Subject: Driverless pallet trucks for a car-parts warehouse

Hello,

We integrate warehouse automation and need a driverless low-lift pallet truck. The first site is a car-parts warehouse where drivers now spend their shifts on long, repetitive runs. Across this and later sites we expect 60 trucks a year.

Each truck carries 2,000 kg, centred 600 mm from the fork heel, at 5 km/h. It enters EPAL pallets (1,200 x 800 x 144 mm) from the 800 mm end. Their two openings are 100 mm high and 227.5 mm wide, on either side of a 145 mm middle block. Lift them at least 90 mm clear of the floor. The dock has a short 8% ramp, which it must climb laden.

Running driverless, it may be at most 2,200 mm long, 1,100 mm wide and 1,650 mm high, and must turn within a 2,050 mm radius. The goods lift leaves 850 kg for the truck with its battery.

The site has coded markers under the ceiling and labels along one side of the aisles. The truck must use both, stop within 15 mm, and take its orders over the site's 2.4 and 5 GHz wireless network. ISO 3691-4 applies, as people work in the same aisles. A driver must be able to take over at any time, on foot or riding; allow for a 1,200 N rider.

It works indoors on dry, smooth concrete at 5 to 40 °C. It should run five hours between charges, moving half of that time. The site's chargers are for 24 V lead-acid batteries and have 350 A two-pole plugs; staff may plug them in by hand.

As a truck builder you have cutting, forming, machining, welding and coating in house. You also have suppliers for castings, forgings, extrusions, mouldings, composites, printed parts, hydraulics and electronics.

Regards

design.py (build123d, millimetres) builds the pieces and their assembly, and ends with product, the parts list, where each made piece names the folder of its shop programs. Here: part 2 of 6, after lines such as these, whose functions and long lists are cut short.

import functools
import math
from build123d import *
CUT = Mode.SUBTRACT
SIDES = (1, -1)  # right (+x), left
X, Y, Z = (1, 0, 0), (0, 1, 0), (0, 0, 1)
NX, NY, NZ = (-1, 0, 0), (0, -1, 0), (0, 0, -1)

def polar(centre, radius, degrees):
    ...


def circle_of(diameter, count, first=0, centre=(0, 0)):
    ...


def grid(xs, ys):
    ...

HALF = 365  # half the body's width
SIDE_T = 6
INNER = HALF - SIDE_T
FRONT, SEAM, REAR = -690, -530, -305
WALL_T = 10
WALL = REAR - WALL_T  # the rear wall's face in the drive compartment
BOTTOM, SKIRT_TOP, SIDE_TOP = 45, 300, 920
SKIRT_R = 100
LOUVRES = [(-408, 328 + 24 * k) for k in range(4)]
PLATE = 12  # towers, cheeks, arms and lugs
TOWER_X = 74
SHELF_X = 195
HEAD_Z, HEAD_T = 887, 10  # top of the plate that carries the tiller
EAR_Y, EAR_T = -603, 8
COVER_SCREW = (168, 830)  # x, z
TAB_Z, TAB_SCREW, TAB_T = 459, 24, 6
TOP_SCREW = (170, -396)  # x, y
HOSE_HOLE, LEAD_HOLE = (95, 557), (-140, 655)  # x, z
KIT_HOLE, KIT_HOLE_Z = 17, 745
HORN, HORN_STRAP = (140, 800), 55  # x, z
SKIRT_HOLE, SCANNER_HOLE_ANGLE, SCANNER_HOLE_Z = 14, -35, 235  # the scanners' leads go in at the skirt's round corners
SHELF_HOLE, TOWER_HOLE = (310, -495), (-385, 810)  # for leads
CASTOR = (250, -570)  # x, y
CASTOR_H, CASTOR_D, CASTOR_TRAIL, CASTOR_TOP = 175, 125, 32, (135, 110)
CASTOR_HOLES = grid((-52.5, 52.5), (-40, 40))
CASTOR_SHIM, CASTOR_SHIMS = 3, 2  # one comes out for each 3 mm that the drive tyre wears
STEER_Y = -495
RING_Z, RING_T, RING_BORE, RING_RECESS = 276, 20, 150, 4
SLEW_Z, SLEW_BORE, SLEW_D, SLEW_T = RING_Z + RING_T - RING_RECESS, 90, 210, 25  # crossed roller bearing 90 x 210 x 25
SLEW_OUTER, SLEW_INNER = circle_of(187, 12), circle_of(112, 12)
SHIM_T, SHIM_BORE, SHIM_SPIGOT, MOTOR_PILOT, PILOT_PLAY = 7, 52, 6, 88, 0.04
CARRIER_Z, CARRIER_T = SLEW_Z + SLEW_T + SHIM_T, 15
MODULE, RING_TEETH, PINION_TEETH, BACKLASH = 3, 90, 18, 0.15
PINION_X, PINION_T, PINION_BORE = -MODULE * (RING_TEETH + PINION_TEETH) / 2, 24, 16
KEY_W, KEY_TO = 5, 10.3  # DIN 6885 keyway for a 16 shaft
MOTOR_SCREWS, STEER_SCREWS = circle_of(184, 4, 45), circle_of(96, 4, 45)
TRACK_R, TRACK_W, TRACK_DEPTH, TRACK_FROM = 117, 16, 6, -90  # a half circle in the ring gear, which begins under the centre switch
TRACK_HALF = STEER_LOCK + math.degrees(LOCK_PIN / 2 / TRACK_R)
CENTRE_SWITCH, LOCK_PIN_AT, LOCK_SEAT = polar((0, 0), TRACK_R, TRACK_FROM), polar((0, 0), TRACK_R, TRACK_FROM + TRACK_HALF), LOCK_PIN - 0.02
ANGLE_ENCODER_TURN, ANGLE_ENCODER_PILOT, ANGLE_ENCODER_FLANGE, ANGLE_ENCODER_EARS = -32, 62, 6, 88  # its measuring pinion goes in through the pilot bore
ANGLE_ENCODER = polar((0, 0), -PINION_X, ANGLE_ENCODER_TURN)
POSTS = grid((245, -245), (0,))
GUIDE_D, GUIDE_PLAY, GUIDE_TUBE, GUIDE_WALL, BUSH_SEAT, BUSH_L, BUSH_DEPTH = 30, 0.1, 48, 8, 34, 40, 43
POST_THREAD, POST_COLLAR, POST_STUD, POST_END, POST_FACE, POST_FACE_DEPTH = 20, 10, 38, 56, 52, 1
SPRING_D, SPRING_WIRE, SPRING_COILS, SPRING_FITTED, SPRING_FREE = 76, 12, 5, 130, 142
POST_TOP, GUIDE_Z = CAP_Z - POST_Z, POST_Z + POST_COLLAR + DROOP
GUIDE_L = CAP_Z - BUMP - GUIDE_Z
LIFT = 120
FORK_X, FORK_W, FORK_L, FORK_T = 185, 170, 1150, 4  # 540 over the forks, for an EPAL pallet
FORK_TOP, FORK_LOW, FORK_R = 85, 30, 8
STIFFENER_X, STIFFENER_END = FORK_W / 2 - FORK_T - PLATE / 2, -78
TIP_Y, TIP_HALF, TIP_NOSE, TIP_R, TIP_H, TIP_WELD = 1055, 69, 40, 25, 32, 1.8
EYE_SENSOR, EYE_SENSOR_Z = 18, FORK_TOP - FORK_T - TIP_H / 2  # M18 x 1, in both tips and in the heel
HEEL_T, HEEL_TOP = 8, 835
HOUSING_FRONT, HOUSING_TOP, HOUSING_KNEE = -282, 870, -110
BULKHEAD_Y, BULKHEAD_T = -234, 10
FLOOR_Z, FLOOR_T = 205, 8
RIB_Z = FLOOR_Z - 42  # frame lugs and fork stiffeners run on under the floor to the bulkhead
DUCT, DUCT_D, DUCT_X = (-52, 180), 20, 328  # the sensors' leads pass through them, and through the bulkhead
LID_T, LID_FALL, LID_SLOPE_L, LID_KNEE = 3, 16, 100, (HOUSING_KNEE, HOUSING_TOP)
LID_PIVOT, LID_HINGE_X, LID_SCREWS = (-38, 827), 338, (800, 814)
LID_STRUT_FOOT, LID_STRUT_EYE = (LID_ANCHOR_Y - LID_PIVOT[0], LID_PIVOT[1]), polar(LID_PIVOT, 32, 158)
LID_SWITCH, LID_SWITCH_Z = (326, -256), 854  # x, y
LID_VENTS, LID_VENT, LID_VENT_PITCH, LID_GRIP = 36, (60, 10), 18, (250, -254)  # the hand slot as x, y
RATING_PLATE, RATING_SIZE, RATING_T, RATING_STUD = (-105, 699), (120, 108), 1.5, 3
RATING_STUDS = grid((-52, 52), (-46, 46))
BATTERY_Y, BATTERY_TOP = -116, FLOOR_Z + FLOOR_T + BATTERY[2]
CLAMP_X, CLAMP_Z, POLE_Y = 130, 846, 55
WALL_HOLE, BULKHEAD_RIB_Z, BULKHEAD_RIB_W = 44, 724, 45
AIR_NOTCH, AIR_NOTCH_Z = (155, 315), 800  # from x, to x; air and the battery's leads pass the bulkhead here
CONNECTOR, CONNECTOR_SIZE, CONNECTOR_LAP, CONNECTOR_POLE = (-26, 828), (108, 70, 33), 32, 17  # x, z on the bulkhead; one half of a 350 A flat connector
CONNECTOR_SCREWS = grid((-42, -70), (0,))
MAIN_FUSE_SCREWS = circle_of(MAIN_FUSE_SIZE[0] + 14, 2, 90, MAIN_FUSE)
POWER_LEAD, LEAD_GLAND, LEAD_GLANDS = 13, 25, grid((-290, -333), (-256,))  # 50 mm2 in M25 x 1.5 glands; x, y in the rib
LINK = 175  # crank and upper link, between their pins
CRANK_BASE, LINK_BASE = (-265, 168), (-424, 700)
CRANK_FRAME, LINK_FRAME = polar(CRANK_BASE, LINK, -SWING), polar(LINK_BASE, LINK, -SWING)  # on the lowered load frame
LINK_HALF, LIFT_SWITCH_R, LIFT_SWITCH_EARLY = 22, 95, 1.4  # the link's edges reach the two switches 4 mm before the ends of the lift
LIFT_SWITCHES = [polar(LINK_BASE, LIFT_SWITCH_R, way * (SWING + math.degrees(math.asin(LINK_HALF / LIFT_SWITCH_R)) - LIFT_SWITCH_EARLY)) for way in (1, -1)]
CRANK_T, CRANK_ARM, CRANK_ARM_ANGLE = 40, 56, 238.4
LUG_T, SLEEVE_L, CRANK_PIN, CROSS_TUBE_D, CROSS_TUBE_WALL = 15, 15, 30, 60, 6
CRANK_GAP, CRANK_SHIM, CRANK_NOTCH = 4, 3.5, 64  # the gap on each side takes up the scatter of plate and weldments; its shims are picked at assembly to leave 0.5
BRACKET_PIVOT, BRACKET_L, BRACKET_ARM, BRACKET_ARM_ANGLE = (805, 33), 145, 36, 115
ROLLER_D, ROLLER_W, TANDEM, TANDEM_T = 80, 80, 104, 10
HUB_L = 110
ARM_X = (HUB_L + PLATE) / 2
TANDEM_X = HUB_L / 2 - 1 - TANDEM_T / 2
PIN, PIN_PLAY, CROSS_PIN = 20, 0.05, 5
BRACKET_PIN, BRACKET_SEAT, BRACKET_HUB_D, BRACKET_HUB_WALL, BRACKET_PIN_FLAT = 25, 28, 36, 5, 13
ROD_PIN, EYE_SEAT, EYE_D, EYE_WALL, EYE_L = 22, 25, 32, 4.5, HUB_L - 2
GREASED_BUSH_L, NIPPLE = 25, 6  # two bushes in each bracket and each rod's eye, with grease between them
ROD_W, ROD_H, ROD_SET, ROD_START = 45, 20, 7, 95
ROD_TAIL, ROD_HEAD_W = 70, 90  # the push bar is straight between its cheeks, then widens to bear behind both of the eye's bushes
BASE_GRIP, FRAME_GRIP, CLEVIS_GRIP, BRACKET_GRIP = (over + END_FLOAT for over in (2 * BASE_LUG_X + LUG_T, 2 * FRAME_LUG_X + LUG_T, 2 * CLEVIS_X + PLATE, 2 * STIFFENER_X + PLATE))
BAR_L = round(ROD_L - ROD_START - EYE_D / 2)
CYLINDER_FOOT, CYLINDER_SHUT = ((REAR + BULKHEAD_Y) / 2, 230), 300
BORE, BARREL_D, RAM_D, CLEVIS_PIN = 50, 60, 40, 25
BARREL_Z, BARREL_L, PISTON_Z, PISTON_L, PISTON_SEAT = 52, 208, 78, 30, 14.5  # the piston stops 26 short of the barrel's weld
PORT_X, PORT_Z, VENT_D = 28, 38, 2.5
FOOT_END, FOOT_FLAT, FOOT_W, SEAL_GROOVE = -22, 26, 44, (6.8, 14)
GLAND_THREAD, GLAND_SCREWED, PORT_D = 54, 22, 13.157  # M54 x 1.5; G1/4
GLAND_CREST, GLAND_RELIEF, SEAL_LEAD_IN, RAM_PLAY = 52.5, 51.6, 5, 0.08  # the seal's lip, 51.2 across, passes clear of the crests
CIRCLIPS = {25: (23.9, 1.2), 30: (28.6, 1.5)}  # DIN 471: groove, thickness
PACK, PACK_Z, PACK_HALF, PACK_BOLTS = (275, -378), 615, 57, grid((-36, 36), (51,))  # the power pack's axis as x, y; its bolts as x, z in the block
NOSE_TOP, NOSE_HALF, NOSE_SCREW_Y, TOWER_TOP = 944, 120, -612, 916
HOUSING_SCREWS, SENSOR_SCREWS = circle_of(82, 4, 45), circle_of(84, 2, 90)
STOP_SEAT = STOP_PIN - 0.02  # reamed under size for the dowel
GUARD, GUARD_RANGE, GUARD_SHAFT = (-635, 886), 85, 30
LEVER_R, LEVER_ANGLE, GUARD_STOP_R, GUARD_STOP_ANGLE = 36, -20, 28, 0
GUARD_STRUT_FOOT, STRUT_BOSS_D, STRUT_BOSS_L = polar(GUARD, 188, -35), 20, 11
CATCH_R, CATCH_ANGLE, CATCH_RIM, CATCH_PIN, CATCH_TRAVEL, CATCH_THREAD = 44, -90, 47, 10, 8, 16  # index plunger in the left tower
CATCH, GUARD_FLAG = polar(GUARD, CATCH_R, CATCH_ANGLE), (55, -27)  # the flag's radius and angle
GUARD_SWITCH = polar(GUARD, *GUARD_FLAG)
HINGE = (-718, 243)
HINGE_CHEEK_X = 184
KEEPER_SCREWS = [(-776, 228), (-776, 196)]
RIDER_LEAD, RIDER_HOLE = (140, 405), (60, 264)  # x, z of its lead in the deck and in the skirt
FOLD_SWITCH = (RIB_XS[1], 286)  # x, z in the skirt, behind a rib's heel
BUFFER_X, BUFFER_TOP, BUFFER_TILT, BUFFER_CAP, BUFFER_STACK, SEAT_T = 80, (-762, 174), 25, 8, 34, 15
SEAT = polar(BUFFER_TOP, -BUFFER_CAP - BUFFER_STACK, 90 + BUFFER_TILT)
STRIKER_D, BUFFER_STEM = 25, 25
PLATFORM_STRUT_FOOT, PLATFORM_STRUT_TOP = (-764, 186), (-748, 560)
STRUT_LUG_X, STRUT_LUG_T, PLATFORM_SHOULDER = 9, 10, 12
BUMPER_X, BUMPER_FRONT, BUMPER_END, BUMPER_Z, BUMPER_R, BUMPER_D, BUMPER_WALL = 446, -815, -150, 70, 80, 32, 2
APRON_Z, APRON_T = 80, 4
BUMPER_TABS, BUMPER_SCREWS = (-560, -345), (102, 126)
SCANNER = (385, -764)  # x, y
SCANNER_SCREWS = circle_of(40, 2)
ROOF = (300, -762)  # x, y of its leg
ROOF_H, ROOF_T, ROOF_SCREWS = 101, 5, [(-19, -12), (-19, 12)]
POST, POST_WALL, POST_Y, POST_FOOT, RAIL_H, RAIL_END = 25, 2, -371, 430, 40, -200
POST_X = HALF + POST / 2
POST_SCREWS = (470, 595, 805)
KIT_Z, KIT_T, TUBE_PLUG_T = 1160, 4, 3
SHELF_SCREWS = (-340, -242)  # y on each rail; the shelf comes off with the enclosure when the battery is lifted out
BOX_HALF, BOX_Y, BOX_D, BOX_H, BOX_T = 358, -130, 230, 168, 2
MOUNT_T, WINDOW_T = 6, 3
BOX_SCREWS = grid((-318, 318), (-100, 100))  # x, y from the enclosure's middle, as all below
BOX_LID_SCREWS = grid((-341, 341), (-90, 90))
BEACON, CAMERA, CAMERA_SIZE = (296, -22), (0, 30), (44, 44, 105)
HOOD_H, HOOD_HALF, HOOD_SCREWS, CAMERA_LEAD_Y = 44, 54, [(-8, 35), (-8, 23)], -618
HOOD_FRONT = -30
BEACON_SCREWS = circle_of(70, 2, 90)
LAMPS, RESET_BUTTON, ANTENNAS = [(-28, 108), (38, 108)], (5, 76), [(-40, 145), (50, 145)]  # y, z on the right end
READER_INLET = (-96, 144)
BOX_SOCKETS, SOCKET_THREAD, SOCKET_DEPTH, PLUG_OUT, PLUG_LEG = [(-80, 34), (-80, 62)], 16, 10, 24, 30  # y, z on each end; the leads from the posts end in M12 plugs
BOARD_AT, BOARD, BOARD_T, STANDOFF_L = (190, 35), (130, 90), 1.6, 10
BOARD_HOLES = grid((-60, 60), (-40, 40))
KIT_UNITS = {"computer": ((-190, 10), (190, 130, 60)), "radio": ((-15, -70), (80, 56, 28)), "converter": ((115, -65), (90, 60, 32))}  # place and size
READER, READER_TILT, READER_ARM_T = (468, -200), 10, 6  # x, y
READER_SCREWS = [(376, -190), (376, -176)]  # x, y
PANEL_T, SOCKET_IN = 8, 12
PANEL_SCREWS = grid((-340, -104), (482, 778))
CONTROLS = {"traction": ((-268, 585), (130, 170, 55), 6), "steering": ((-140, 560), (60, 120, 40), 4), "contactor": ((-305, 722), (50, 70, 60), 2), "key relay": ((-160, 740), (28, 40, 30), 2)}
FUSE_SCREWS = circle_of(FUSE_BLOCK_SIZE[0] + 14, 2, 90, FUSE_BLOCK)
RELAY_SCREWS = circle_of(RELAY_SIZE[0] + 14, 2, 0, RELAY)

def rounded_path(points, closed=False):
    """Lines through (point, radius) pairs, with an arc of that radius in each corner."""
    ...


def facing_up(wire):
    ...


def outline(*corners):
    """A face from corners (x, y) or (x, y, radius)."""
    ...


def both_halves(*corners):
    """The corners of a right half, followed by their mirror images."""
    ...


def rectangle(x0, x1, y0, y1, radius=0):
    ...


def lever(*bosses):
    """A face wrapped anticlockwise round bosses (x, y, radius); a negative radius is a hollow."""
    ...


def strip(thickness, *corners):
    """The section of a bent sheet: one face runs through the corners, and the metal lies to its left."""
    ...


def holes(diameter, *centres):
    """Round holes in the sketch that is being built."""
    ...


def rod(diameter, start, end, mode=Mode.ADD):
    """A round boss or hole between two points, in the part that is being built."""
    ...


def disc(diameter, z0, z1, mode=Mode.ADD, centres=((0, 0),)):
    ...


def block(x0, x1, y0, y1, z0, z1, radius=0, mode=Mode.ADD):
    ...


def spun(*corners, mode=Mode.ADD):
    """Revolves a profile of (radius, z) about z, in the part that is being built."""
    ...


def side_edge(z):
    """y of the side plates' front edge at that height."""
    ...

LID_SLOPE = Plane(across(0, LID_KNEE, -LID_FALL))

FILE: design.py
# ---------------------------------------------------------------- bumper


def bumper_path():
    return [(BUMPER_X, BUMPER_END, 0), (BUMPER_X, BUMPER_FRONT, 0), (-BUMPER_X, BUMPER_FRONT, 0), (-BUMPER_X, BUMPER_END, 0)]


def make_bumper_tube():
    with BuildPart() as tube:
        with BuildSketch(Plane(bumper_path()[0], z_dir=NY)):
            Circle(BUMPER_D / 2)
            Circle(BUMPER_D / 2 - BUMPER_WALL, mode=CUT)
        sweep(path=rounded_path(list(zip(bumper_path(), (0, BUMPER_R, BUMPER_R, 0)))))
    return tube.part


def make_bumper_apron():
    reach = math.sqrt((BUMPER_D / 2) ** 2 - (APRON_Z - BUMPER_Z) ** 2) + 0.05  # its lower edge lies on the tube
    with BuildPart() as apron:
        with BuildSketch():
            add(outline(*both_halves((BUMPER_X - reach, BUMPER_FRONT + reach, BUMPER_R - reach), (BUMPER_X - reach, BUMPER_END - 15), (HALF + 8, BUMPER_END - 15, 10), (HALF + 8, REAR - 5), (HALF + 1, REAR - 12), (HALF + 1, FRONT - 25, SKIRT_R + 10))))
            for side in SIDES:
                holes(4.5, *((side * SCANNER[0] + x, SCANNER[1] + y) for x, y in SCANNER_SCREWS))
                holes(6.6, *((side * (ROOF[0] + x), ROOF[1] + y) for x, y in ROOF_SCREWS))
        extrude(amount=APRON_T)
    return apron.part


def make_bumper_tab():
    with BuildPart() as tab:
        with BuildSketch(Plane.YZ):
            add(outline(*both_halves((22, APRON_Z + APRON_T), (22, BUMPER_SCREWS[1] + 16, 8))))
            holes(9, *((0, z) for z in BUMPER_SCREWS))
        extrude(amount=SIDE_T / 2, both=True)
    return tab.part


def make_scanner_roof():
    with BuildPart() as roof:
        with BuildSketch(Plane.XZ):
            add(strip(ROOF_T, (-32, 0), (ROOF_T, 0, ROOF_T + 8), (ROOF_T, ROOF_H - ROOF_T, 8), (125, ROOF_H - ROOF_T)))
        extrude(amount=70, both=True)
        with BuildSketch():
            add(outline((-32, -28, 4), (18, -28, 3), (18, -66, 4), (124, -66, 14), (124, 66, 14), (18, 66, 4), (18, 28, 3), (-32, 28, 4)))
            holes(6.6, *ROOF_SCREWS)
        extrude(amount=ROOF_H, mode=Mode.INTERSECT)
    return roof.part


# ---------------------------------------------------------------- base frame


def skirt_blank():
    with BuildPart() as skirt:
        with BuildSketch(Plane.XY.offset(BOTTOM)):
            add(strip(SIDE_T, (-HALF, SEAM), (-HALF, FRONT, SKIRT_R), (HALF, FRONT, SKIRT_R), (HALF, SEAM)))
        extrude(amount=SKIRT_TOP - BOTTOM)
        for z in BUMPER_SCREWS:
            rod(9, (-HALF, BUMPER_TABS[0], z), (HALF, BUMPER_TABS[0], z), CUT)
        for diameter, (x, z) in ((12, FOLD_SWITCH), (SKIRT_HOLE, RIDER_HOLE)):
            rod(diameter, (x, FRONT, z), (x, SEAM, z), CUT)
    return skirt.part


def scanner_hole(side, out=0):
    """A point on the hole's axis, so far outside the skirt."""
    x, y = polar((HALF - SKIRT_R, FRONT + SKIRT_R), SKIRT_R + out, SCANNER_HOLE_ANGLE)
    return Vector(side * x, y, SCANNER_HOLE_Z)


def make_skirt():
    with BuildPart() as skirt:
        add(skirt_blank())
        for side in SIDES:
            rod(SKIRT_HOLE, scanner_hole(side, 1), scanner_hole(side, -2 * SIDE_T), CUT)
    return skirt.part


def make_side_plate():
    with BuildPart() as plate:
        with BuildSketch(Plane.YZ):
            add(outline((SEAM, BOTTOM), (REAR, BOTTOM), (REAR, SIDE_TOP, 5), (side_edge(SIDE_TOP), SIDE_TOP, 8), (side_edge(SKIRT_TOP), SKIRT_TOP), (SEAM, SKIRT_TOP)))
            with Locations(*LOUVRES):
                SlotOverall(108, 8, rotation=17, mode=CUT)
            holes(6, *((POST_Y, z) for z in POST_SCREWS))
            holes(9, *((BUMPER_TABS[1], z) for z in BUMPER_SCREWS))
            holes(KIT_HOLE + 1, (POST_Y, KIT_HOLE_Z))  # the kit's leads pass into the post
        extrude(amount=SIDE_T / 2, both=True)
    return plate.part


def make_hinge_cheek():
    with BuildPart() as cheek:
        with BuildSketch(Plane.YZ):
            add(outline((FRONT, 95), (FRONT, 270), (-745, 270, 20), (-792, 240, 20), (-792, 95, 10)))
            holes(PIN, HINGE)
            holes(8, *KEEPER_SCREWS)
        extrude(amount=PLATE / 2, both=True)
    return cheek.part


# ---------------------------------------------------------------- load frame


def make_housing_side():
    with BuildPart() as plate:
        with BuildSketch(Plane.YZ):
            add(outline((HOUSING_FRONT + 30, FORK_LOW - 5, 10), (0, FORK_LOW - 5, 5), (0, HEEL_TOP + 6, 10), (HOUSING_KNEE, HOUSING_TOP, 150), (HOUSING_FRONT, HOUSING_TOP, 8), (HOUSING_FRONT, 70, 10)))
            holes(40, CRANK_FRAME)  # the crank's pin goes in through it
        extrude(amount=SIDE_T / 2, both=True)
    return plate.part


def make_housing_side_right():
    with BuildPart() as plate:
        add(make_housing_side())
        for y, z in RATING_STUDS:
            rod(RATING_STUD, *((x, RATING_PLATE[0] + y, RATING_PLATE[1] + z) for x in (-SIDE_T, SIDE_T)), CUT)
    return plate.part


def make_rating_plate():
    with BuildPart() as plate:
        with BuildSketch():
            RectangleRounded(*RATING_SIZE, 8)
            holes(RATING_STUD + 0.3, *RATING_STUDS)
        extrude(amount=RATING_T)
    return plate.part


def make_battery_lid():
    with BuildPart() as lid:
        with BuildSketch(Plane.YZ):
            add(strip(LID_T, polar(LID_KNEE, LID_SLOPE_L, -LID_FALL), (*LID_KNEE, 2 * LID_T), (HOUSING_FRONT, HOUSING_TOP, 2 * LID_T), (HOUSING_FRONT, HOUSING_TOP - 100)))
        extrude(amount=INNER - 1, both=True)
        with BuildSketch(LID_SLOPE):  # 208 cm2 of vents, and notches for the brackets
            with Locations((0, LID_SLOPE_L / 2)), GridLocations(LID_VENT_PITCH, 0, LID_VENTS, 1):
                SlotOverall(*LID_VENT, rotation=90)
            with Locations(*((side * LID_HINGE_X, LID_SLOPE_L) for side in SIDES)):
                RectangleRounded(PLATE + 2, 68, 1)
        extrude(amount=-LID_T, mode=CUT)
        with BuildSketch(Plane((*LID_GRIP, HOUSING_TOP))):
            SlotOverall(110, 24)
        extrude(amount=-LID_T, mode=CUT)
    return lid.part


def make_lid_lug():
    y, z = LID_PIVOT
    front, back = (tuple(LID_SLOPE.from_local_coords((0, LID_SLOPE_L - short, -LID_T)))[1:] for short in (36, 3))
    with BuildPart() as lug:
        with BuildSketch(Plane.YZ):
            add(outline(front, (y - 12, z - 8, 8), (y + 7, z - 12, 8), back))
            holes(6.1, LID_PIVOT)
        extrude(amount=SIDE_T / 2, both=True)
    return lug.part


def make_lid_lever():
    """The gas spring pushes on it"""
    y, z = LID_STRUT_EYE
    front, back = (tuple(LID_SLOPE.from_local_coords((0, along, -LID_T)))[1:] for along in (20, 62))
    with BuildPart() as lug:
        with BuildSketch(Plane.YZ):
            add(outline(front, (y - 8, z - 10, 8), (y + 9, z - 10, 8), back))
            holes(5, LID_STRUT_EYE)
        extrude(amount=PLATE / 2, both=True)
    return lug.part


def make_switch_tab():
    """It holds the lid's switch"""
    x, y = LID_SWITCH
    with BuildPart() as tab:
        with BuildSketch():
            add(outline((x - 13, y - 14, 6), (x + 20, y - 14, 6), (x + 20, BULKHEAD_Y), (AIR_NOTCH[1], BULKHEAD_Y)))
            holes(12, LID_SWITCH)
        extrude(amount=TAB_T)
    return tab.part


def make_lid_bracket():
    """Screwed to the heel plate or the bulkhead, so that it comes off with the lid when the battery is lifted out"""
    (y, z), low, high = LID_PIVOT, LID_SCREWS[0] - 7, LID_SCREWS[1] + 7
    with BuildPart() as bracket:
        with BuildSketch(Plane.YZ):
            add(outline((-HEEL_T, low), (-HEEL_T, high), (y + 5, z + 10, 8), (y - 10, z + 10, 8), (y - 10, z - 8, 8), (y + 8, low, 6)))
            holes(5, LID_PIVOT)
        extrude(amount=PLATE / 2, both=True)
        for height in LID_SCREWS:
            rod(6, (0, -HEEL_T, height), (0, -HEEL_T - 11, height), CUT)
            rod(5, (0, -HEEL_T, height), (0, -HEEL_T - 15, height), CUT)
    return bracket.part


def fork_underside():
    """The lower edge of a fork's flange, deepened round the bracket's pivot."""
    y, z = BRACKET_PIVOT
    return [(y - 70, FORK_LOW, 20), (y - 26, z - 22, 20), (y + 26, z - 22, 20), (y + 70, FORK_LOW, 20), (TIP_Y - 60, FORK_LOW, 20), (TIP_Y, FORK_LOW + 10)]


def fork_tip_plan():
    """The taper runs out to the fork's full width, so a pallet's blocks meet no shoulder."""
    return both_halves((FORK_W / 2, TIP_Y + TIP_WELD), (TIP_NOSE, FORK_L, TIP_R))


def make_fork():
    """A channel with windows over the bracket and the rollers"""
    half, (y, z) = FORK_W / 2, BRACKET_PIVOT
    with BuildPart() as fork:
        with BuildSketch(Plane.XZ):
            add(strip(FORK_T, (half, 0), (half, FORK_TOP, FORK_R + FORK_T), (-half, FORK_TOP, FORK_R + FORK_T), (-half, 0)))
        extrude(amount=-TIP_Y)
        with BuildSketch(Plane.YZ):
            add(outline((0, FORK_LOW), *fork_underside(), (TIP_Y, FORK_TOP), (0, FORK_TOP)))
        extrude(amount=half, both=True, mode=Mode.INTERSECT)
        extrude(Plane.YZ * rectangle(y - 17, y + 17, 0, z + BRACKET_PIN_FLAT + 0.6, 3), half, dir=X, mode=CUT)  # the flat on the pin's head lies under this edge
        extrude(Plane.YZ * rectangle(y - 19, y + 19, -20, z + 19, 16), half, dir=NX, mode=CUT)  # room for its circlip
        with BuildSketch(Plane.XY.offset(FORK_TOP)):  # the tongue over the tip, narrower than the bends
            add(outline((half, TIP_Y), *fork_tip_plan(), (-half, TIP_Y)))
            add(rectangle(-TIP_HALF, TIP_HALF, TIP_Y, FORK_L), mode=Mode.INTERSECT)
        extrude(amount=-FORK_T)
        block(-68, 68, 772, 836, FORK_TOP - FORK_T, FORK_TOP, 5, CUT)
        block(-56, 56, 860, 1040, FORK_TOP - FORK_T, FORK_TOP, 10, CUT)
    return fork.part


def make_fork_tip():
    with BuildPart() as tip:
        with BuildSketch(Plane.XY.offset(FORK_TOP - FORK_T)):
            add(strip(FORK_T, *fork_tip_plan()))
        extrude(amount=-TIP_H)
        rod(EYE_SENSOR, (0, TIP_Y, EYE_SENSOR_Z), (0, FORK_L, EYE_SENSOR_Z), CUT)
    return tip.part


# ---------------------------------------------------------------- kit frame and enclosure


def kit_tube(width, height):
    with BuildSketch() as section:
        RectangleRounded(width, height, 2 * POST_WALL)
        RectangleRounded(width - 2 * POST_WALL, height - 2 * POST_WALL, POST_WALL, mode=CUT)
    return section.sketch


def make_kit_post():
    """Drawn for the right side."""
    with BuildPart() as post:
        extrude(Plane.XY.offset(POST_FOOT) * kit_tube(POST, POST), KIT_Z - TUBE_PLUG_T - POST_FOOT)
        for z in POST_SCREWS:
            rod(6.6, (-POST, 0, z), (0, 0, z), CUT)
            rod(11, (0, 0, z), (POST, 0, z), CUT)  # the head passes this wall and clamps the other
        rod(KIT_HOLE, (-POST, 0, KIT_HOLE_Z), (0, 0, KIT_HOLE_Z), CUT)
    return post.part


def make_kit_rail():
    with BuildPart() as rail:
        extrude(Plane.XZ * kit_tube(POST, RAIL_H), RAIL_END - POST_Y - POST / 2)
        disc(6.6, 0, RAIL_H, CUT, [(0, y - RAIL_END) for y in SHELF_SCREWS])
    return rail.part


def make_kit_beam():
    """Welded under the shelf, it drops in between the rails."""
    with BuildPart() as beam:
        extrude(Plane.YZ * kit_tube(POST, RAIL_H), HALF - 2, both=True)
    return beam.part


def make_kit_shelf():
    front, back = POST_Y - POST / 2 - 4, BOX_Y + BOX_D / 2
    with BuildPart() as shelf:
        with BuildSketch():
            # its front edge keeps 25 from the grips at every tilt and lock
            add(outline(*both_halves((262, BOX_Y - BOX_D / 2, 60), (345, front, 20), (HALF + POST + 4, front, 6), (HALF + POST + 4, back, 10))))
            holes(4, *((x, BOX_Y + y) for x, y in BOX_SCREWS))
            holes(6.6, *READER_SCREWS)
            with Locations(*grid((POST_X, -POST_X), SHELF_SCREWS)):  # slots take up the scatter of the frame's width
                SlotCenterToCenter(4, 6.6, mode=CUT)
            for side in SIDES:  # the posts' leads slip out to the front
                holes(20, (side * POST_X, POST_Y))
                add(rectangle(side * POST_X - 4, side * POST_X + 4, front - 1, POST_Y), mode=CUT)
        extrude(amount=KIT_T)
    return shelf.part


def make_enclosure_body():
    half = BOX_D / 2
    with BuildPart() as body:
        with BuildSketch(Plane.YZ):
            add(strip(BOX_T, (-half, BOX_H), (-half, 0, 2 * BOX_T), (half, 0, 2 * BOX_T), (half, BOX_H)))
        extrude(amount=BOX_HALF, both=True)
        disc(4.5, 0, BOX_T, CUT, BOX_SCREWS)
    return body.part


def enclosure_end(side, openings):
    """An end wall with a flange for the lid; openings are (diameter, y, z)."""
    half = BOX_D / 2 - BOX_T
    with BuildPart() as end:
        with BuildSketch(Plane.XZ):
            add(strip(side * BOX_T, (side * BOX_HALF, BOX_T), (side * BOX_HALF, BOX_H, 2 * BOX_T), (side * (BOX_HALF - 26), BOX_H)))
        extrude(amount=half, both=True)
        with BuildSketch(Plane.YZ):
            add(outline(*both_halves((half, BOX_T, 3), (half, BOX_H))))
            for diameter, y, z in openings:
                holes(diameter, (y, z))
        extrude(amount=side * BOX_HALF, mode=Mode.INTERSECT)
        disc(4.5, BOX_H - BOX_T, BOX_H, CUT, BOX_LID_SCREWS)
    return end.part


def make_enclosure_panel():
    return enclosure_end(1, [*((22.5, *spot) for spot in (*LAMPS, RESET_BUTTON, *ANTENNAS)), (20, *READER_INLET), *((SOCKET_THREAD + 0.3, *spot) for spot in BOX_SOCKETS)])


def make_enclosure_end():
    return enclosure_end(-1, [*((SOCKET_THREAD + 0.3, *spot) for spot in BOX_SOCKETS), *((8, y, z) for y, z in grid(range(-30, 91, 20), (70, 90, 110)))])  # vents


def make_enclosure_lid():
    with BuildPart() as lid:
        with BuildSketch():
            RectangleRounded(2 * BOX_HALF, BOX_D, 2)
            holes(4.5, *BOX_LID_SCREWS)
            holes(5.5, *((BEACON[0] + x, BEACON[1] + y) for x, y in BEACON_SCREWS))
            holes(36, BEACON)
            holes(44, CAMERA)  # the ceiling camera looks out here
        extrude(amount=BOX_T)
    return lid.part


def make_reader_arm():
    with BuildPart() as arm:
        with BuildSketch():
            add(rectangle(BOX_HALF + 4, READER[0] + 38, READER[1] - 32, READER[1] + 32, 5))
            holes(6.6, *READER_SCREWS)
            holes(4.5, *circle_of(36, 2, 0, READER))
        extrude(amount=READER_ARM_T)
    return arm.part


def make_camera_hood():
    """It stands on the nose, under the nose's two screws."""
    foot = TOWER_X + 11
    with BuildPart() as hood:
        with BuildSketch(Plane.XZ):
            add(strip(BOX_T, (-foot, 0), (-HOOD_HALF, 0, 2 * BOX_T), (-HOOD_HALF, HOOD_H, BOX_T), (HOOD_HALF, HOOD_H, BOX_T), (HOOD_HALF, 0, 2 * BOX_T), (foot, 0)))
        extrude(amount=50, both=True)
        with BuildSketch():
            add(rectangle(-foot, foot, HOOD_FRONT, 8, 4))
            holes(6.6, *circle_of(2 * TOWER_X, 2))
        extrude(amount=HOOD_H + BOX_T, mode=Mode.INTERSECT)
        for spot in HOOD_SCREWS:
            rod(4.5, (-foot, *spot), (foot, *spot), CUT)
    return hood.part


def kit_unit_screws():
    """Two screws, through the feet at its ends, hold each unit in the enclosure."""
    return [(x + side * (size[0] / 2 + 7), y) for (x, y), size in (*KIT_UNITS.values(), (CAMERA, CAMERA_SIZE)) for side in SIDES]


def make_mounting_plate():
    with BuildPart() as plate:
        with BuildSketch():
            RectangleRounded(2 * BOX_HALF - 56, BOX_D - 16, 6)
            holes(4.5, *BOX_SCREWS)
            holes(4, *kit_unit_screws())
            holes(3, *((BOARD_AT[0] + x, BOARD_AT[1] + y) for x, y in BOARD_HOLES))
        extrude(amount=MOUNT_T)
    return plate.part


def make_camera_window():
    with BuildPart() as window:
        disc(60, 0, WINDOW_T)
    return window.part


def make_distribution_board():
    with BuildPart() as board:
        with BuildSketch():
            Rectangle(*BOARD)
            holes(3.2, *BOARD_HOLES)
        extrude(amount=BOARD_T)
    return board.part


# ---------------------------------------------------------------- inside of the base frame


def make_rear_wall():
    with BuildPart() as wall:
        with BuildSketch(Plane.XZ):
            add(outline(*both_halves((INNER, BOTTOM), (INNER, SIDE_TOP + 10, 12))))
            add(rectangle(-TOWER_X + PLATE / 2, TOWER_X - PLATE / 2, LINK_BASE[1] - 80, LINK_BASE[1] + 80, 6), mode=CUT)
            holes(WALL_HOLE, HOSE_HOLE, LEAD_HOLE)
            holes(5, *FUSE_SCREWS, *RELAY_SCREWS)
            holes(8, *((PACK[0] + x, PACK_Z + z) for x, z in PACK_BOLTS))
            holes(6, *PANEL_SCREWS, HORN)
        extrude(amount=WALL_T)
    return wall.part


def make_spring_shelf():
    with BuildPart() as shelf:
        with BuildSketch():
            add(outline((SHELF_X, FRONT + SIDE_T), (INNER, FRONT + SIDE_T, SKIRT_R - SIDE_T), (INNER, WALL), (SHELF_X, WALL)))
            holes(GUIDE_TUBE + 8, (POSTS[0][0], STEER_Y))
            holes(30, SHELF_HOLE)
        extrude(amount=PLATE / 2, both=True)
    return shelf.part


def castor_blank():
    x, y = CASTOR
    with BuildPart() as plate:
        with BuildSketch():
            add(outline((x - 68, FRONT + SIDE_T), (INNER, FRONT + SIDE_T, SKIRT_R - SIDE_T), (INNER, WALL), (x - 68, WALL)))
            holes(8, *((x + a, y + b) for a, b in CASTOR_HOLES))
            holes(POST_THREAD + 2, (POSTS[0][0], STEER_Y))  # the post finds its place in the bushes before its nut is tightened
        extrude(amount=PLATE / 2, both=True)
    return plate.part


def make_castor_plate():
    with BuildPart() as plate:
        add(castor_blank())
        for z in (-PLATE / 2, PLATE / 2 - POST_FACE_DEPTH):  # seats of the post's collar and nut, faced after welding
            disc(POST_FACE, z, z + POST_FACE_DEPTH, CUT, [(POSTS[0][0], STEER_Y)])
    return plate.part


def make_castor_shim():
    with BuildPart() as shim:
        with BuildSketch():
            RectangleRounded(*CASTOR_TOP, 8)
            holes(9, *CASTOR_HOLES)
        extrude(amount=CASTOR_SHIM)
    return shim.part


def make_tower():
    """It carries the upper link, the head plate and the guard arms' shaft."""
    with BuildPart() as tower:
        with BuildSketch(Plane.YZ):
            add(outline((WALL, 600), (-452, 672, 30), (-604, 806, 10), (-616, 822, 10), (-654, 822, 16), (-666, 866, 20), (-666, TOWER_TOP, 28), (-598, TOWER_TOP, 5), (-590, HEAD_Z - HEAD_T, 6), (WALL, HEAD_Z - HEAD_T)))
            holes(34, GUARD)
            holes(23, LINK_BASE)
            holes(12, *LIFT_SWITCHES, GUARD_SWITCH)
            holes(CATCH_THREAD, CATCH)
            holes(STOP_SEAT, polar(GUARD, GUARD_STOP_R, GUARD_STOP_ANGLE))
            holes(5, GUARD_STRUT_FOOT)
            holes(8, (-560, 850))  # holds it on the fixture
            holes(60, TOWER_HOLE)
        extrude(amount=PLATE / 2, both=True)
        disc(6, TOWER_TOP - 14, TOWER_TOP, CUT, [(0, NOSE_SCREW_Y)])
        disc(5, TOWER_TOP - 17, TOWER_TOP, CUT, [(0, NOSE_SCREW_Y)])
    return tower.part


def make_head_plate():
    with BuildPart() as plate:
        with BuildSketch():
            add(outline(*both_halves((92, -556, 10), (92, -415, 20), (TOP_SCREW[0] + 18, -415, 10), (TOP_SCREW[0] + 18, WALL))))
            holes(62.4, (0, STEER_Y))
            holes(6, *((x, STEER_Y + y) for x, y in HOUSING_SCREWS), *((side * TOP_SCREW[0], TOP_SCREW[1]) for side in SIDES))
            holes(4, *((x, STEER_Y + y) for x, y in SENSOR_SCREWS))
        extrude(amount=-HEAD_T)
    return plate.part


def make_cover_ear():
    with BuildPart() as ear:
        with BuildSketch(Plane.XZ):
            add(outline((TOWER_X + PLATE / 2, -12), (COVER_SCREW[0] + 12, -12, 6), (COVER_SCREW[0] + 12, 12, 6), (TOWER_X + PLATE / 2, 12)))
            holes(6, (COVER_SCREW[0], 0))
        extrude(amount=-EAR_T)
    return ear.part


def make_cover_tab():
    with BuildPart() as tab:
        with BuildSketch():
            add(outline(*both_halves((18, 1.5), (18, TAB_SCREW + 14, 8))))
            holes(6, (0, TAB_SCREW))
        extrude(amount=-TAB_T)
    return tab.part


def make_crank_lug():
    y, z = CRANK_BASE
    with BuildPart() as lug:
        with BuildSketch(Plane.YZ):
            add(outline((REAR, z - 70), (y + 28, z - 24, 24), (y + 28, z + 30, 26), (REAR, z + 34)))
            holes(CRANK_PIN, CRANK_BASE)
        extrude(amount=LUG_T / 2, both=True)
    return lug.part


def make_cylinder_lug():
    """Its origin is the pin; turned over, it also takes the ram."""
    y = CYLINDER_FOOT[0]
    with BuildPart() as lug:
        with BuildSketch(Plane.YZ):
            add(outline((REAR - y, -110), (24, -30, 24), (24, 24, 24), (REAR - y, 24)))
            holes(CLEVIS_PIN, (0, 0))
        extrude(amount=PLATE / 2, both=True)
    return lug.part


def make_buffer_seat():
    with BuildPart() as seat:
        with BuildSketch():
            Rectangle(2 * HINGE_CHEEK_X - PLATE, 84)
            holes(BUFFER_STEM + 0.4, *circle_of(2 * BUFFER_X, 2))
        extrude(amount=-SEAT_T)
    return seat.part

def make_strut_lug():
    y, z = PLATFORM_STRUT_FOOT
    with BuildPart() as lug:
        with BuildSketch(Plane.YZ):
            add(outline(polar(SEAT, -38, BUFFER_TILT), polar(SEAT, 5, BUFFER_TILT), (y + 7, z + 9, 8), (y - 10, z + 9, 8)))
            holes(6, PLATFORM_STRUT_FOOT)
        extrude(amount=STRUT_LUG_T / 2, both=True)
    return lug.part


def control_screws():
    """Two screws, through the feet at its sides, hold each unit on the control plate."""
    return [(x + side * (size[0] / 2 + 7), z) for (x, z), size, _ in CONTROLS.values() for side in SIDES]


def make_control_plate():
    with BuildPart() as plate:
        with BuildSketch(Plane.XZ):
            add(rectangle(-353, -91, 470, 792, 6))
            holes(WALL_HOLE + 6, LEAD_HOLE)
            holes(6.6, *PANEL_SCREWS)
            holes(5, *control_screws())
        extrude(amount=PANEL_T)
    return plate.part


# ---------------------------------------------------------------- drive carrier and steering


def make_drive_carrier():
    with BuildPart() as carrier:
        with BuildSketch():
            add(outline(*both_halves((170, -135, 30), (POSTS[0][0] + 42, -60, 30), (POSTS[0][0] + 42, 60, 30), (170, 135, 30))))
            holes(MOTOR_PILOT, (0, 0))
            holes(50, (PINION_X, 0))
            holes(GUIDE_TUBE + 0.3, *POSTS)
            holes(12, CENTRE_SWITCH)
            holes(LOCK_SEAT, LOCK_PIN_AT)
            holes(ANGLE_ENCODER_PILOT, ANGLE_ENCODER)
            holes(9, *SLEW_INNER)
            holes(8, *MOTOR_SCREWS)
            holes(6, *((PINION_X + x, y) for x, y in STEER_SCREWS), *circle_of(ANGLE_ENCODER_EARS, 2, ANGLE_ENCODER_TURN + 90, ANGLE_ENCODER))
        extrude(amount=CARRIER_T)
    return carrier.part


def make_slew_shim():
    """Its spigots centre the bearing's inner ring on the bore that pilots the motor."""
    bore, low, high, top = SHIM_BORE / 2, (SLEW_BORE - PILOT_PLAY) / 2, (MOTOR_PILOT - PILOT_PLAY) / 2, SHIM_T + SHIM_SPIGOT
    with BuildPart() as shim:
        spun((bore, -SHIM_SPIGOT), (low - 0.8, -SHIM_SPIGOT), (low, 0.8 - SHIM_SPIGOT), (low, 0), (68, 0), (68, SHIM_T), (high, SHIM_T), (high, top - 0.8), (high - 0.8, top), (bore, top))
        disc(9, 0, SHIM_T, CUT, SLEW_INNER)
    return shim.part


def spur_outline(teeth):
    """Involute teeth of 20 degrees, the first on +x."""
    pitch, pressure = MODULE * teeth / 2, math.radians(20)
    base, root, tip = pitch * math.cos(pressure), pitch - 1.25 * MODULE, pitch + MODULE

    def half_tooth(radius):
        roll = math.acos(min(base / radius, 1))
        return math.degrees((math.pi * MODULE / 2 - BACKLASH) / (2 * pitch) + math.tan(pressure) - pressure - math.tan(roll) + roll)

    low = max(base, root)
    radii = [low + (tip - low) * k / 4 for k in range(5)]
    edges = []
    for k in range(teeth):
        middle = 360 * k / teeth
        flanks = [[polar((0, 0), r, middle + way * half_tooth(r)) for r in radii] for way in (-1, 1)]
        feet = [polar((0, 0), root, middle + way * half_tooth(low)) for way in (-1, 1)]
        for flank, foot in zip(flanks, feet):
            edges += [Edge.make_spline([Vector(p) for p in flank]), Edge.make_line(foot, flank[0])] if root < base else [Edge.make_three_point_arc(*flank[::2])]
        edges += [Edge.make_line(flanks[0][-1], flanks[1][-1]), Edge.make_line(feet[1], polar((0, 0), root, middle + 360 / teeth - half_tooth(low)))]
    return facing_up(Wire(edges))


def steering_track():
    """In the sketch that is being built; the centre switch sees steel on one lock and this track on the other."""
    half = TRACK_HALF - math.degrees(TRACK_W / 2 / TRACK_R)
    SlotArc(Edge.make_three_point_arc(*(polar((0, 0), TRACK_R, TRACK_FROM + TRACK_HALF + k * half) for k in (-1, 0, 1))), TRACK_W)


def make_ring_gear():
    """Its bore sits on the gearbox's spigot, and its recess centres the bearing's outer ring."""
    bore, seat, floor = RING_BORE / 2, (SLEW_D + PILOT_PLAY) / 2, RING_T - RING_RECESS
    with BuildPart() as gear:
        with BuildSketch():
            add(spur_outline(RING_TEETH))
            holes(9, *SLEW_OUTER)
        extrude(amount=RING_T)
        spun((0, 0), (bore + 1, 0), (bore, 1), (bore, floor), (seat, floor), (seat, RING_T - 0.5), (seat + 0.5, RING_T), (0, RING_T), mode=CUT)
        with BuildSketch(Plane.XY.offset(RING_T)):
            steering_track()
        extrude(amount=-TRACK_DEPTH, mode=CUT)
    return gear.part


def make_steering_pinion():
    with BuildPart() as pinion:
        with BuildSketch():
            add(spur_outline(PINION_TEETH))
            holes(PINION_BORE, (0, 0))
            add(rectangle(0, KEY_TO, -KEY_W / 2, KEY_W / 2), mode=CUT)
        extrude(amount=PINION_T)
    return pinion.part


def ring_profile(bore, outside, z0, z1, edge=0.5):
    """A ring's section with all four edges broken."""
    a, b = bore / 2, outside / 2
    return [(a + edge, z0), (b - edge, z0), (b, z0 + edge), (b, z1 - edge), (b - edge, z1), (a + edge, z1), (a, z1 - edge), (a, z0 + edge)]


def make_spring_post():
    """M20 at both ends; its collar, clamped on the castor plate, takes the moment of the tyre's pull, and its long upper thread draws the spring down."""
    top, end, r, thread = POST_TOP, POST_TOP + POST_END, (GUIDE_D - GUIDE_PLAY) / 2, POST_THREAD / 2
    with BuildPart() as post:
        spun((0, -POST_STUD), (thread - 2, -POST_STUD), (thread, 2 - POST_STUD), (thread, 0), (24, 0), (24, POST_COLLAR - 1), (23, POST_COLLAR), (r + 1.5, POST_COLLAR), (r, POST_COLLAR + 2.5),
             (r, top - 2), (r - 0.7, top), (thread - 2, top), (thread - 2, top + 5), (thread, top + 5), (thread, end - 2), (thread - 2, end), (0, end))
    return post.part


def make_guide_sleeve():
    """Welded through the carrier, the upper seam dressed flush for the spring, then bored for a bush at each end; its ends limit the suspension's travel."""
    with BuildPart() as sleeve:
        disc(GUIDE_TUBE, 0, GUIDE_L)
        disc(GUIDE_TUBE - 2 * GUIDE_WALL, 0, GUIDE_L, CUT)
        for z in (0, GUIDE_L - BUSH_DEPTH):
            disc(BUSH_SEAT, z, z + BUSH_DEPTH, CUT)
    return sleeve.part


def make_suspension_spring():
    with BuildPart() as spring:
        disc(SPRING_D, 0, SPRING_FITTED)
        disc(SPRING_D - 2 * SPRING_WIRE, 0, SPRING_FITTED, CUT)
    return spring.part


def make_spring_cap():
    with BuildPart() as cap:
        disc(SPRING_D + 3, 0, SIDE_T)
        disc(POST_THREAD + 0.4, 0, SIDE_T, CUT)
    return cap.part


# ---------------------------------------------------------------- inside of the load frame


def make_heel_plate():
    inside, top = FORK_W / 2 - FORK_T, FORK_TOP - FORK_T
    with BuildPart() as plate:
        with BuildSketch(Plane.XZ):
            add(rectangle(-INNER, INNER, FORK_LOW, HEEL_TOP))
            holes(EYE_SENSOR, (0, EYE_SENSOR_Z))
            holes(6.6, *grid((LID_HINGE_X, -LID_HINGE_X), LID_SCREWS))
            for side in SIDES:  # stiffeners and push rod pass here
                add(Pos(side * FORK_X, 0) * outline(*both_halves((inside, 0), (inside, top - FORK_R), (52, top - FORK_R), (42, top - 1, 5))), mode=CUT)
        extrude(amount=HEEL_T)
    return plate.part


def make_bulkhead():
    top = HOUSING_TOP - LID_T
    with BuildPart() as plate:
        with BuildSketch(Plane.XZ):
            add(rectangle(-INNER, INNER, RIB_Z - 3, top))
            holes(8, *((side * CLAMP_X, CLAMP_Z) for side in SIDES))
            holes(6, *((CONNECTOR[0] + x, CONNECTOR[1] + z) for x, z in CONNECTOR_SCREWS))
            holes(5, *MAIN_FUSE_SCREWS)
            holes(6.6, *grid((LID_HINGE_X,), LID_SCREWS))
            with Locations((DUCT_X, DUCT[1])):
                SlotCenterToCenter(14, DUCT_D, mode=CUT)
            for side in SIDES:
                add(rectangle(side * FORK_X - CRANK_NOTCH / 2, side * FORK_X + CRANK_NOTCH / 2, 0, FLOOR_Z, 8), mode=CUT)
                add(rectangle(side * 225 - 85, side * 225 + 85, 290, 720, 30), mode=CUT)
                add(rectangle(*sorted(side * x for x in AIR_NOTCH), AIR_NOTCH_Z, top + 20, 15), mode=CUT)
        extrude(amount=-BULKHEAD_T)
    return plate.part


def make_bulkhead_rib():
    """It leads the push of the upper link and the ram's moment into the housing's sides."""
    with BuildPart() as rib:
        with BuildSketch():
            add(rectangle(-INNER, INNER, BULKHEAD_Y - BULKHEAD_RIB_W, BULKHEAD_Y))
            holes(LEAD_GLAND, *LEAD_GLANDS)
            holes(14, (0, LINK_FRAME[0]), LID_SWITCH)  # for a punch on the link's spring pin, and for the lid switch's lead
        extrude(amount=PLATE)
    return rib.part


def make_battery_floor():
    with BuildPart() as floor:
        with BuildSketch():
            add(rectangle(-INNER, INNER, BULKHEAD_Y + BULKHEAD_T, -HEEL_T))
            holes(20, *((x, BATTERY_Y) for x in (-310, 0, 310)))  # drains
        extrude(amount=FLOOR_T)
    return floor.part


def floor_rib(y, radius):
    """The corners of a rib under the battery floor, from the heel plate to the bulkhead and back to y."""
    return [(-HEEL_T, FLOOR_Z), (BULKHEAD_Y + BULKHEAD_T, FLOOR_Z), (BULKHEAD_Y + BULKHEAD_T, RIB_Z), (y, RIB_Z, radius)]


def make_fork_stiffener():
    top = FORK_TOP - FORK_T - FORK_R
    with BuildPart() as bar:
        with BuildSketch(Plane.YZ):
            add(outline((STIFFENER_END, FORK_LOW, 10), *fork_underside()[:-1], (TIP_Y, FORK_LOW + 10), (TIP_Y, top), (-HEEL_T, top), *floor_rib(STIFFENER_END, 50)))
            holes(BRACKET_PIN, BRACKET_PIVOT)
            holes(DUCT_D, DUCT)
        extrude(amount=PLATE / 2, both=True)
    return bar.part


def make_frame_lug():
    y, z = CRANK_FRAME
    with BuildPart() as lug:
        with BuildSketch(Plane.YZ):
            add(outline((y - 26, z - 28, 28), (-HEEL_T, z - 24), *floor_rib(y - 42, 40)))
            holes(CRANK_PIN, CRANK_FRAME)
            holes(DUCT_D, DUCT)
        extrude(amount=LUG_T / 2, both=True)
    return lug.part


def make_root_tie():
    """Welded between a frame lug and the fork's stiffener, it hands the push rod's force from one to the other."""
    with BuildPart() as tie:
        with BuildSketch(Plane.YZ):
            add(rectangle(STIFFENER_END + 5, -HEEL_T - 18, CRANK_FRAME[1] - 38, RIB_Z - 3, 6))  # the tip sensor's lead rises between it and the heel plate
        extrude(amount=LUG_T / 2, both=True)
    return tie.part


def make_link_lug():
    y, z = LINK_FRAME
    with BuildPart() as lug:
        with BuildSketch(Plane.YZ):
            add(outline((BULKHEAD_Y, z - 45), (BULKHEAD_Y, z + 45), (y - 22, z + 18, 18), (y - 22, z - 18, 18)))
            holes(23, LINK_FRAME)
        extrude(amount=PLATE / 2, both=True)
    return lug.part


def make_battery_clamp():
    """Its origin lies in the corner between the bulkhead and the tray's rim."""
    height = CLAMP_Z - BATTERY_TOP
    with BuildPart() as clamp:
        with BuildSketch(Plane.YZ):
            add(strip(KIT_T, (0, height + 14), (0, 0, 2 * KIT_T), (28, 0)))
        extrude(amount=20, both=True)
        rod(9, (0, 0, height), (0, KIT_T, height), CUT)
    return clamp.part


# ---------------------------------------------------------------- lift linkage


def make_crank_plate():
    """Its origin is the pin on the base frame."""
    arm = polar((LINK, 0), CRANK_ARM, CRANK_ARM_ANGLE)
    with BuildPart() as plate:
        with BuildSketch(Plane.YZ):
            add(lever((0, 0, 31), (*arm, 25), (LINK, 0, 31)))
            holes(34, (0, 0), (LINK, 0))
            holes(28, arm)
        extrude(amount=CRANK_T / 2, both=True)
    return plate.part


def make_cross_tube():
    half = FORK_X - CRANK_T / 2
    with BuildPart() as tube:
        disc(CROSS_TUBE_D, -half, half)
        disc(CROSS_TUBE_D - 2 * CROSS_TUBE_WALL, -half, half, CUT)
        rod(4, (0, 0, 0), (0, -40, 0), CUT)  # vent for welding
    return tube.part


def make_push_bar():
    with BuildPart() as bar:
        with BuildSketch():
            add(outline(*both_halves((ROD_W / 2, -BAR_L), (ROD_W / 2, ROD_TAIL - BAR_L), (ROD_HEAD_W / 2, 0))))
        extrude(amount=ROD_H / 2, both=True)
    return bar.part


def make_rod_cheek():
    with BuildPart() as cheek:
        with BuildSketch(Plane.YZ):
            add(lever((0, 0, 24), (155, -ROD_SET - 4, 12), (52, 48, -38)))
            holes(CLEVIS_PIN, (0, 0))
        extrude(amount=PLATE / 2, both=True)
    return cheek.part


def cross_drilled(profile, *places):
    """A turned piece with holes for spring pins at those places along it."""
    with BuildPart() as piece:
        spun(*profile)
        for z in places:
            rod(CROSS_PIN, (0, -20, z), (0, 20, z), CUT)
    return piece.part


def pin_profile(diameter, length):
    r, half = diameter / 2, length / 2
    return [(0, -half), (r - 1, -half), (r, 1 - half), (r, half - 1), (r - 1, half), (0, half)]


def bushed_tube(diameter, length, seat):
    """A tube whose bore is finished for two bushes in one pass after welding, with a tapped hole for a grease nipple."""
    with BuildPart() as tube:
        with BuildSketch():
            Circle(diameter / 2)
            holes(seat, (0, 0))
        extrude(amount=length / 2, both=True)
        rod(NIPPLE, (0, 0, 0), (diameter, 0, 0), CUT)
    return tube.part


def make_rod_eye():
    return bushed_tube(EYE_D, EYE_L, EYE_SEAT)


def make_bracket_hub():
    """Its bushes reach through the arms; the seams stop where the rod's eye passes."""
    return bushed_tube(BRACKET_HUB_D, HUB_L, BRACKET_SEAT)


def make_link_hub():
    return cross_drilled(ring_profile(PIN, 34, -HUB_L / 2, HUB_L / 2), 0)


def make_pivot_pin():
    return cross_drilled(pin_profile(PIN - PIN_PLAY, FORK_W - 2), 0)


def make_rod_pin():
    return cross_drilled(pin_profile(ROD_PIN - PIN_PLAY, HUB_L + 2 * PLATE), ARM_X, -ARM_X)


def make_tandem_pin():
    return cross_drilled(pin_profile(PIN - PIN_PLAY, HUB_L + 2 * PLATE), ARM_X, -ARM_X)


def make_roller_axle():
    return cross_drilled(pin_profile(PIN - 0.02, 2 * TANDEM_X + TANDEM_T), TANDEM_X, -TANDEM_X)


def make_roller_spacer():
    with BuildPart() as spacer:
        spun(*ring_profile(PIN + 0.2, 28, 0, TANDEM_X - (TANDEM_T + ROLLER_W) / 2, 0.3))
    return spacer.part


def make_crank_sleeve():
    with BuildPart() as sleeve:
        spun(*ring_profile(CRANK_PIN + 0.2, 36, -SLEEVE_L / 2, SLEEVE_L / 2, 0.3))
    return sleeve.part


def rod_pin_lock():
    """The ends of the hole for the spring pin that holds the rod's pin; it enters on the side that the rod doesn't push."""
    return [Vector(0, *polar(polar((0, 0), BRACKET_ARM, BRACKET_ARM_ANGLE), reach, BRACKET_ARM_ANGLE + 90)) for reach in (EYE_D / 2 + 1, -36)]


def bracket_arm_blank():
    eye = polar((0, 0), BRACKET_ARM, BRACKET_ARM_ANGLE)
    with BuildPart() as arm:
        with BuildSketch(Plane.YZ):
            add(lever((0, 0, 22), (BRACKET_L, 0, 17), (*eye, EYE_D / 2)))
            holes(BRACKET_SEAT, (0, 0))
            holes(PIN, (BRACKET_L, 0))
            holes(ROD_PIN, eye)
        extrude(amount=PLATE / 2, both=True)
        disc(CROSS_PIN, -25, 25, CUT, [(0, BRACKET_L)])
    return arm.part


def make_bracket_arm():
    """Its origin is the pivot in the fork."""
    with BuildPart() as arm:
        add(bracket_arm_blank())
        rod(CROSS_PIN, *rod_pin_lock(), CUT)
    return arm.part


def make_tandem_plate():
    with BuildPart() as plate:
        with BuildSketch(Plane.YZ):
            SlotCenterToCenter(TANDEM, 40)
            holes(PIN, *circle_of(TANDEM, 2))
            holes(23, (0, 0))
        extrude(amount=TANDEM_T / 2, both=True)
        disc(CROSS_PIN, -25, 25, CUT, circle_of(TANDEM, 2, 90))
    return plate.part


def make_link_arm():
    with BuildPart() as arm:
        with BuildSketch(Plane.YZ):
            add(lever((0, 0, LINK_HALF), (LINK, 0, LINK_HALF)))
            holes(PIN, (0, 0), (LINK, 0))
        extrude(amount=PLATE / 2, both=True)
    return arm.part


def headed_pin(diameter, grip, tip=4):
    """A pin whose head bears at z = 0, with a DIN 471 groove beyond the grip."""
    r, (groove, width) = (diameter - PIN_PLAY) / 2, CIRCLIPS[diameter]
    far = -grip - width - 0.1
    with BuildPart() as pin:
        spun((0, far - tip), (r - tip / 4, far - tip), (r, far - 5 * tip / 8), (r, far), (groove / 2, far), (groove / 2, -grip), (r, -grip), (r, 0), (diameter / 2 + 3, 0), (diameter / 2 + 3, 3.5), (diameter / 2 + 2.5, 4), (0, 4))
    return pin.part


def make_crank_base_pin():
    return headed_pin(CRANK_PIN, BASE_GRIP)


def make_crank_frame_pin():
    return headed_pin(CRANK_PIN, FRAME_GRIP)


def make_clevis_pin():
    return headed_pin(CLEVIS_PIN, CLEVIS_GRIP)


def make_bracket_pin():
    """Head and circlip lie in notches of the fork's flanges, and the flat keeps it from turning."""
    with BuildPart() as pin:
        add(headed_pin(BRACKET_PIN, BRACKET_GRIP, 2.4))
        block(-BRACKET_PIN, BRACKET_PIN, BRACKET_PIN_FLAT, BRACKET_PIN, 0, FORK_T, mode=CUT)
    return pin.part


# ---------------------------------------------------------------- lift cylinder


def make_cylinder_foot():
    r, spigot = BARREL_D / 2, BORE / 2 - 0.05
    with BuildPart() as foot:
        spun((0, FOOT_END), (r - 3, FOOT_END), (r, FOOT_END + 3), (r, BARREL_Z - 2), (r - 2, BARREL_Z), (spigot, BARREL_Z), (spigot, PISTON_Z - 1), (spigot - 1, PISTON_Z), (0, PISTON_Z))
        for side in SIDES:
            block(*sorted((side * FOOT_W / 2, side * r)), -r, r, FOOT_END, FOOT_FLAT, mode=CUT)
        rod(CLEVIS_PIN, (-r, 0, 0), (r, 0, 0), CUT)
        block(PORT_X, r, -r, r, FOOT_FLAT, PORT_Z + 11, mode=CUT)  # the elbow's O-ring seals on this flat
        rod(PORT_D, (r - 15, 0, PORT_Z), (r, 0, PORT_Z), CUT)
        rod(11.8, (-4, 0, PORT_Z), (r, 0, PORT_Z), CUT)
        disc(8, PORT_Z, PISTON_Z, CUT)
    return foot.part


def make_cylinder_barrel():
    """A cone under the thread leads the piston's seal into the bore."""
    r, bore, thread, root = BARREL_D / 2, BORE / 2, GLAND_THREAD / 2, BARREL_L - GLAND_SCREWED
    with BuildPart() as barrel:
        spun((bore, 0), (r - 2, 0), (r, 2), (r, BARREL_L - 0.5), (r - 0.5, BARREL_L), (thread, BARREL_L), (thread, root), (GLAND_CREST / 2, root), (bore, root - SEAL_LEAD_IN))
        rod(VENT_D, *((x, 0, root + 1.5) for x in (0, -r)), CUT)  # the room above the piston breathes here
    return barrel.part


def make_cylinder_gland():
    """Its origin lies on the barrel's end; its nose ends the stroke."""
    nose, guide, thread, relief = PISTON_Z + PISTON_L + LIFT - BARREL_Z - BARREL_L, RAM_D / 2, GLAND_THREAD / 2, GLAND_RELIEF / 2
    with BuildPart() as gland:
        spun((guide, nose), (24, nose), (24.8, nose + 1), (24.8, -19), (relief, -19), (thread, -17.8), (thread, -3), (relief, -3), (relief, 0), (30, 0), (30, 9), (29, 10), (24, 10), (24, 5), (guide, 5))
        for side in SIDES:  # for a hook spanner
            rod(5, (side * 27, 0, 4.5), (side * 31, 0, 4.5), CUT)
    return gland.part
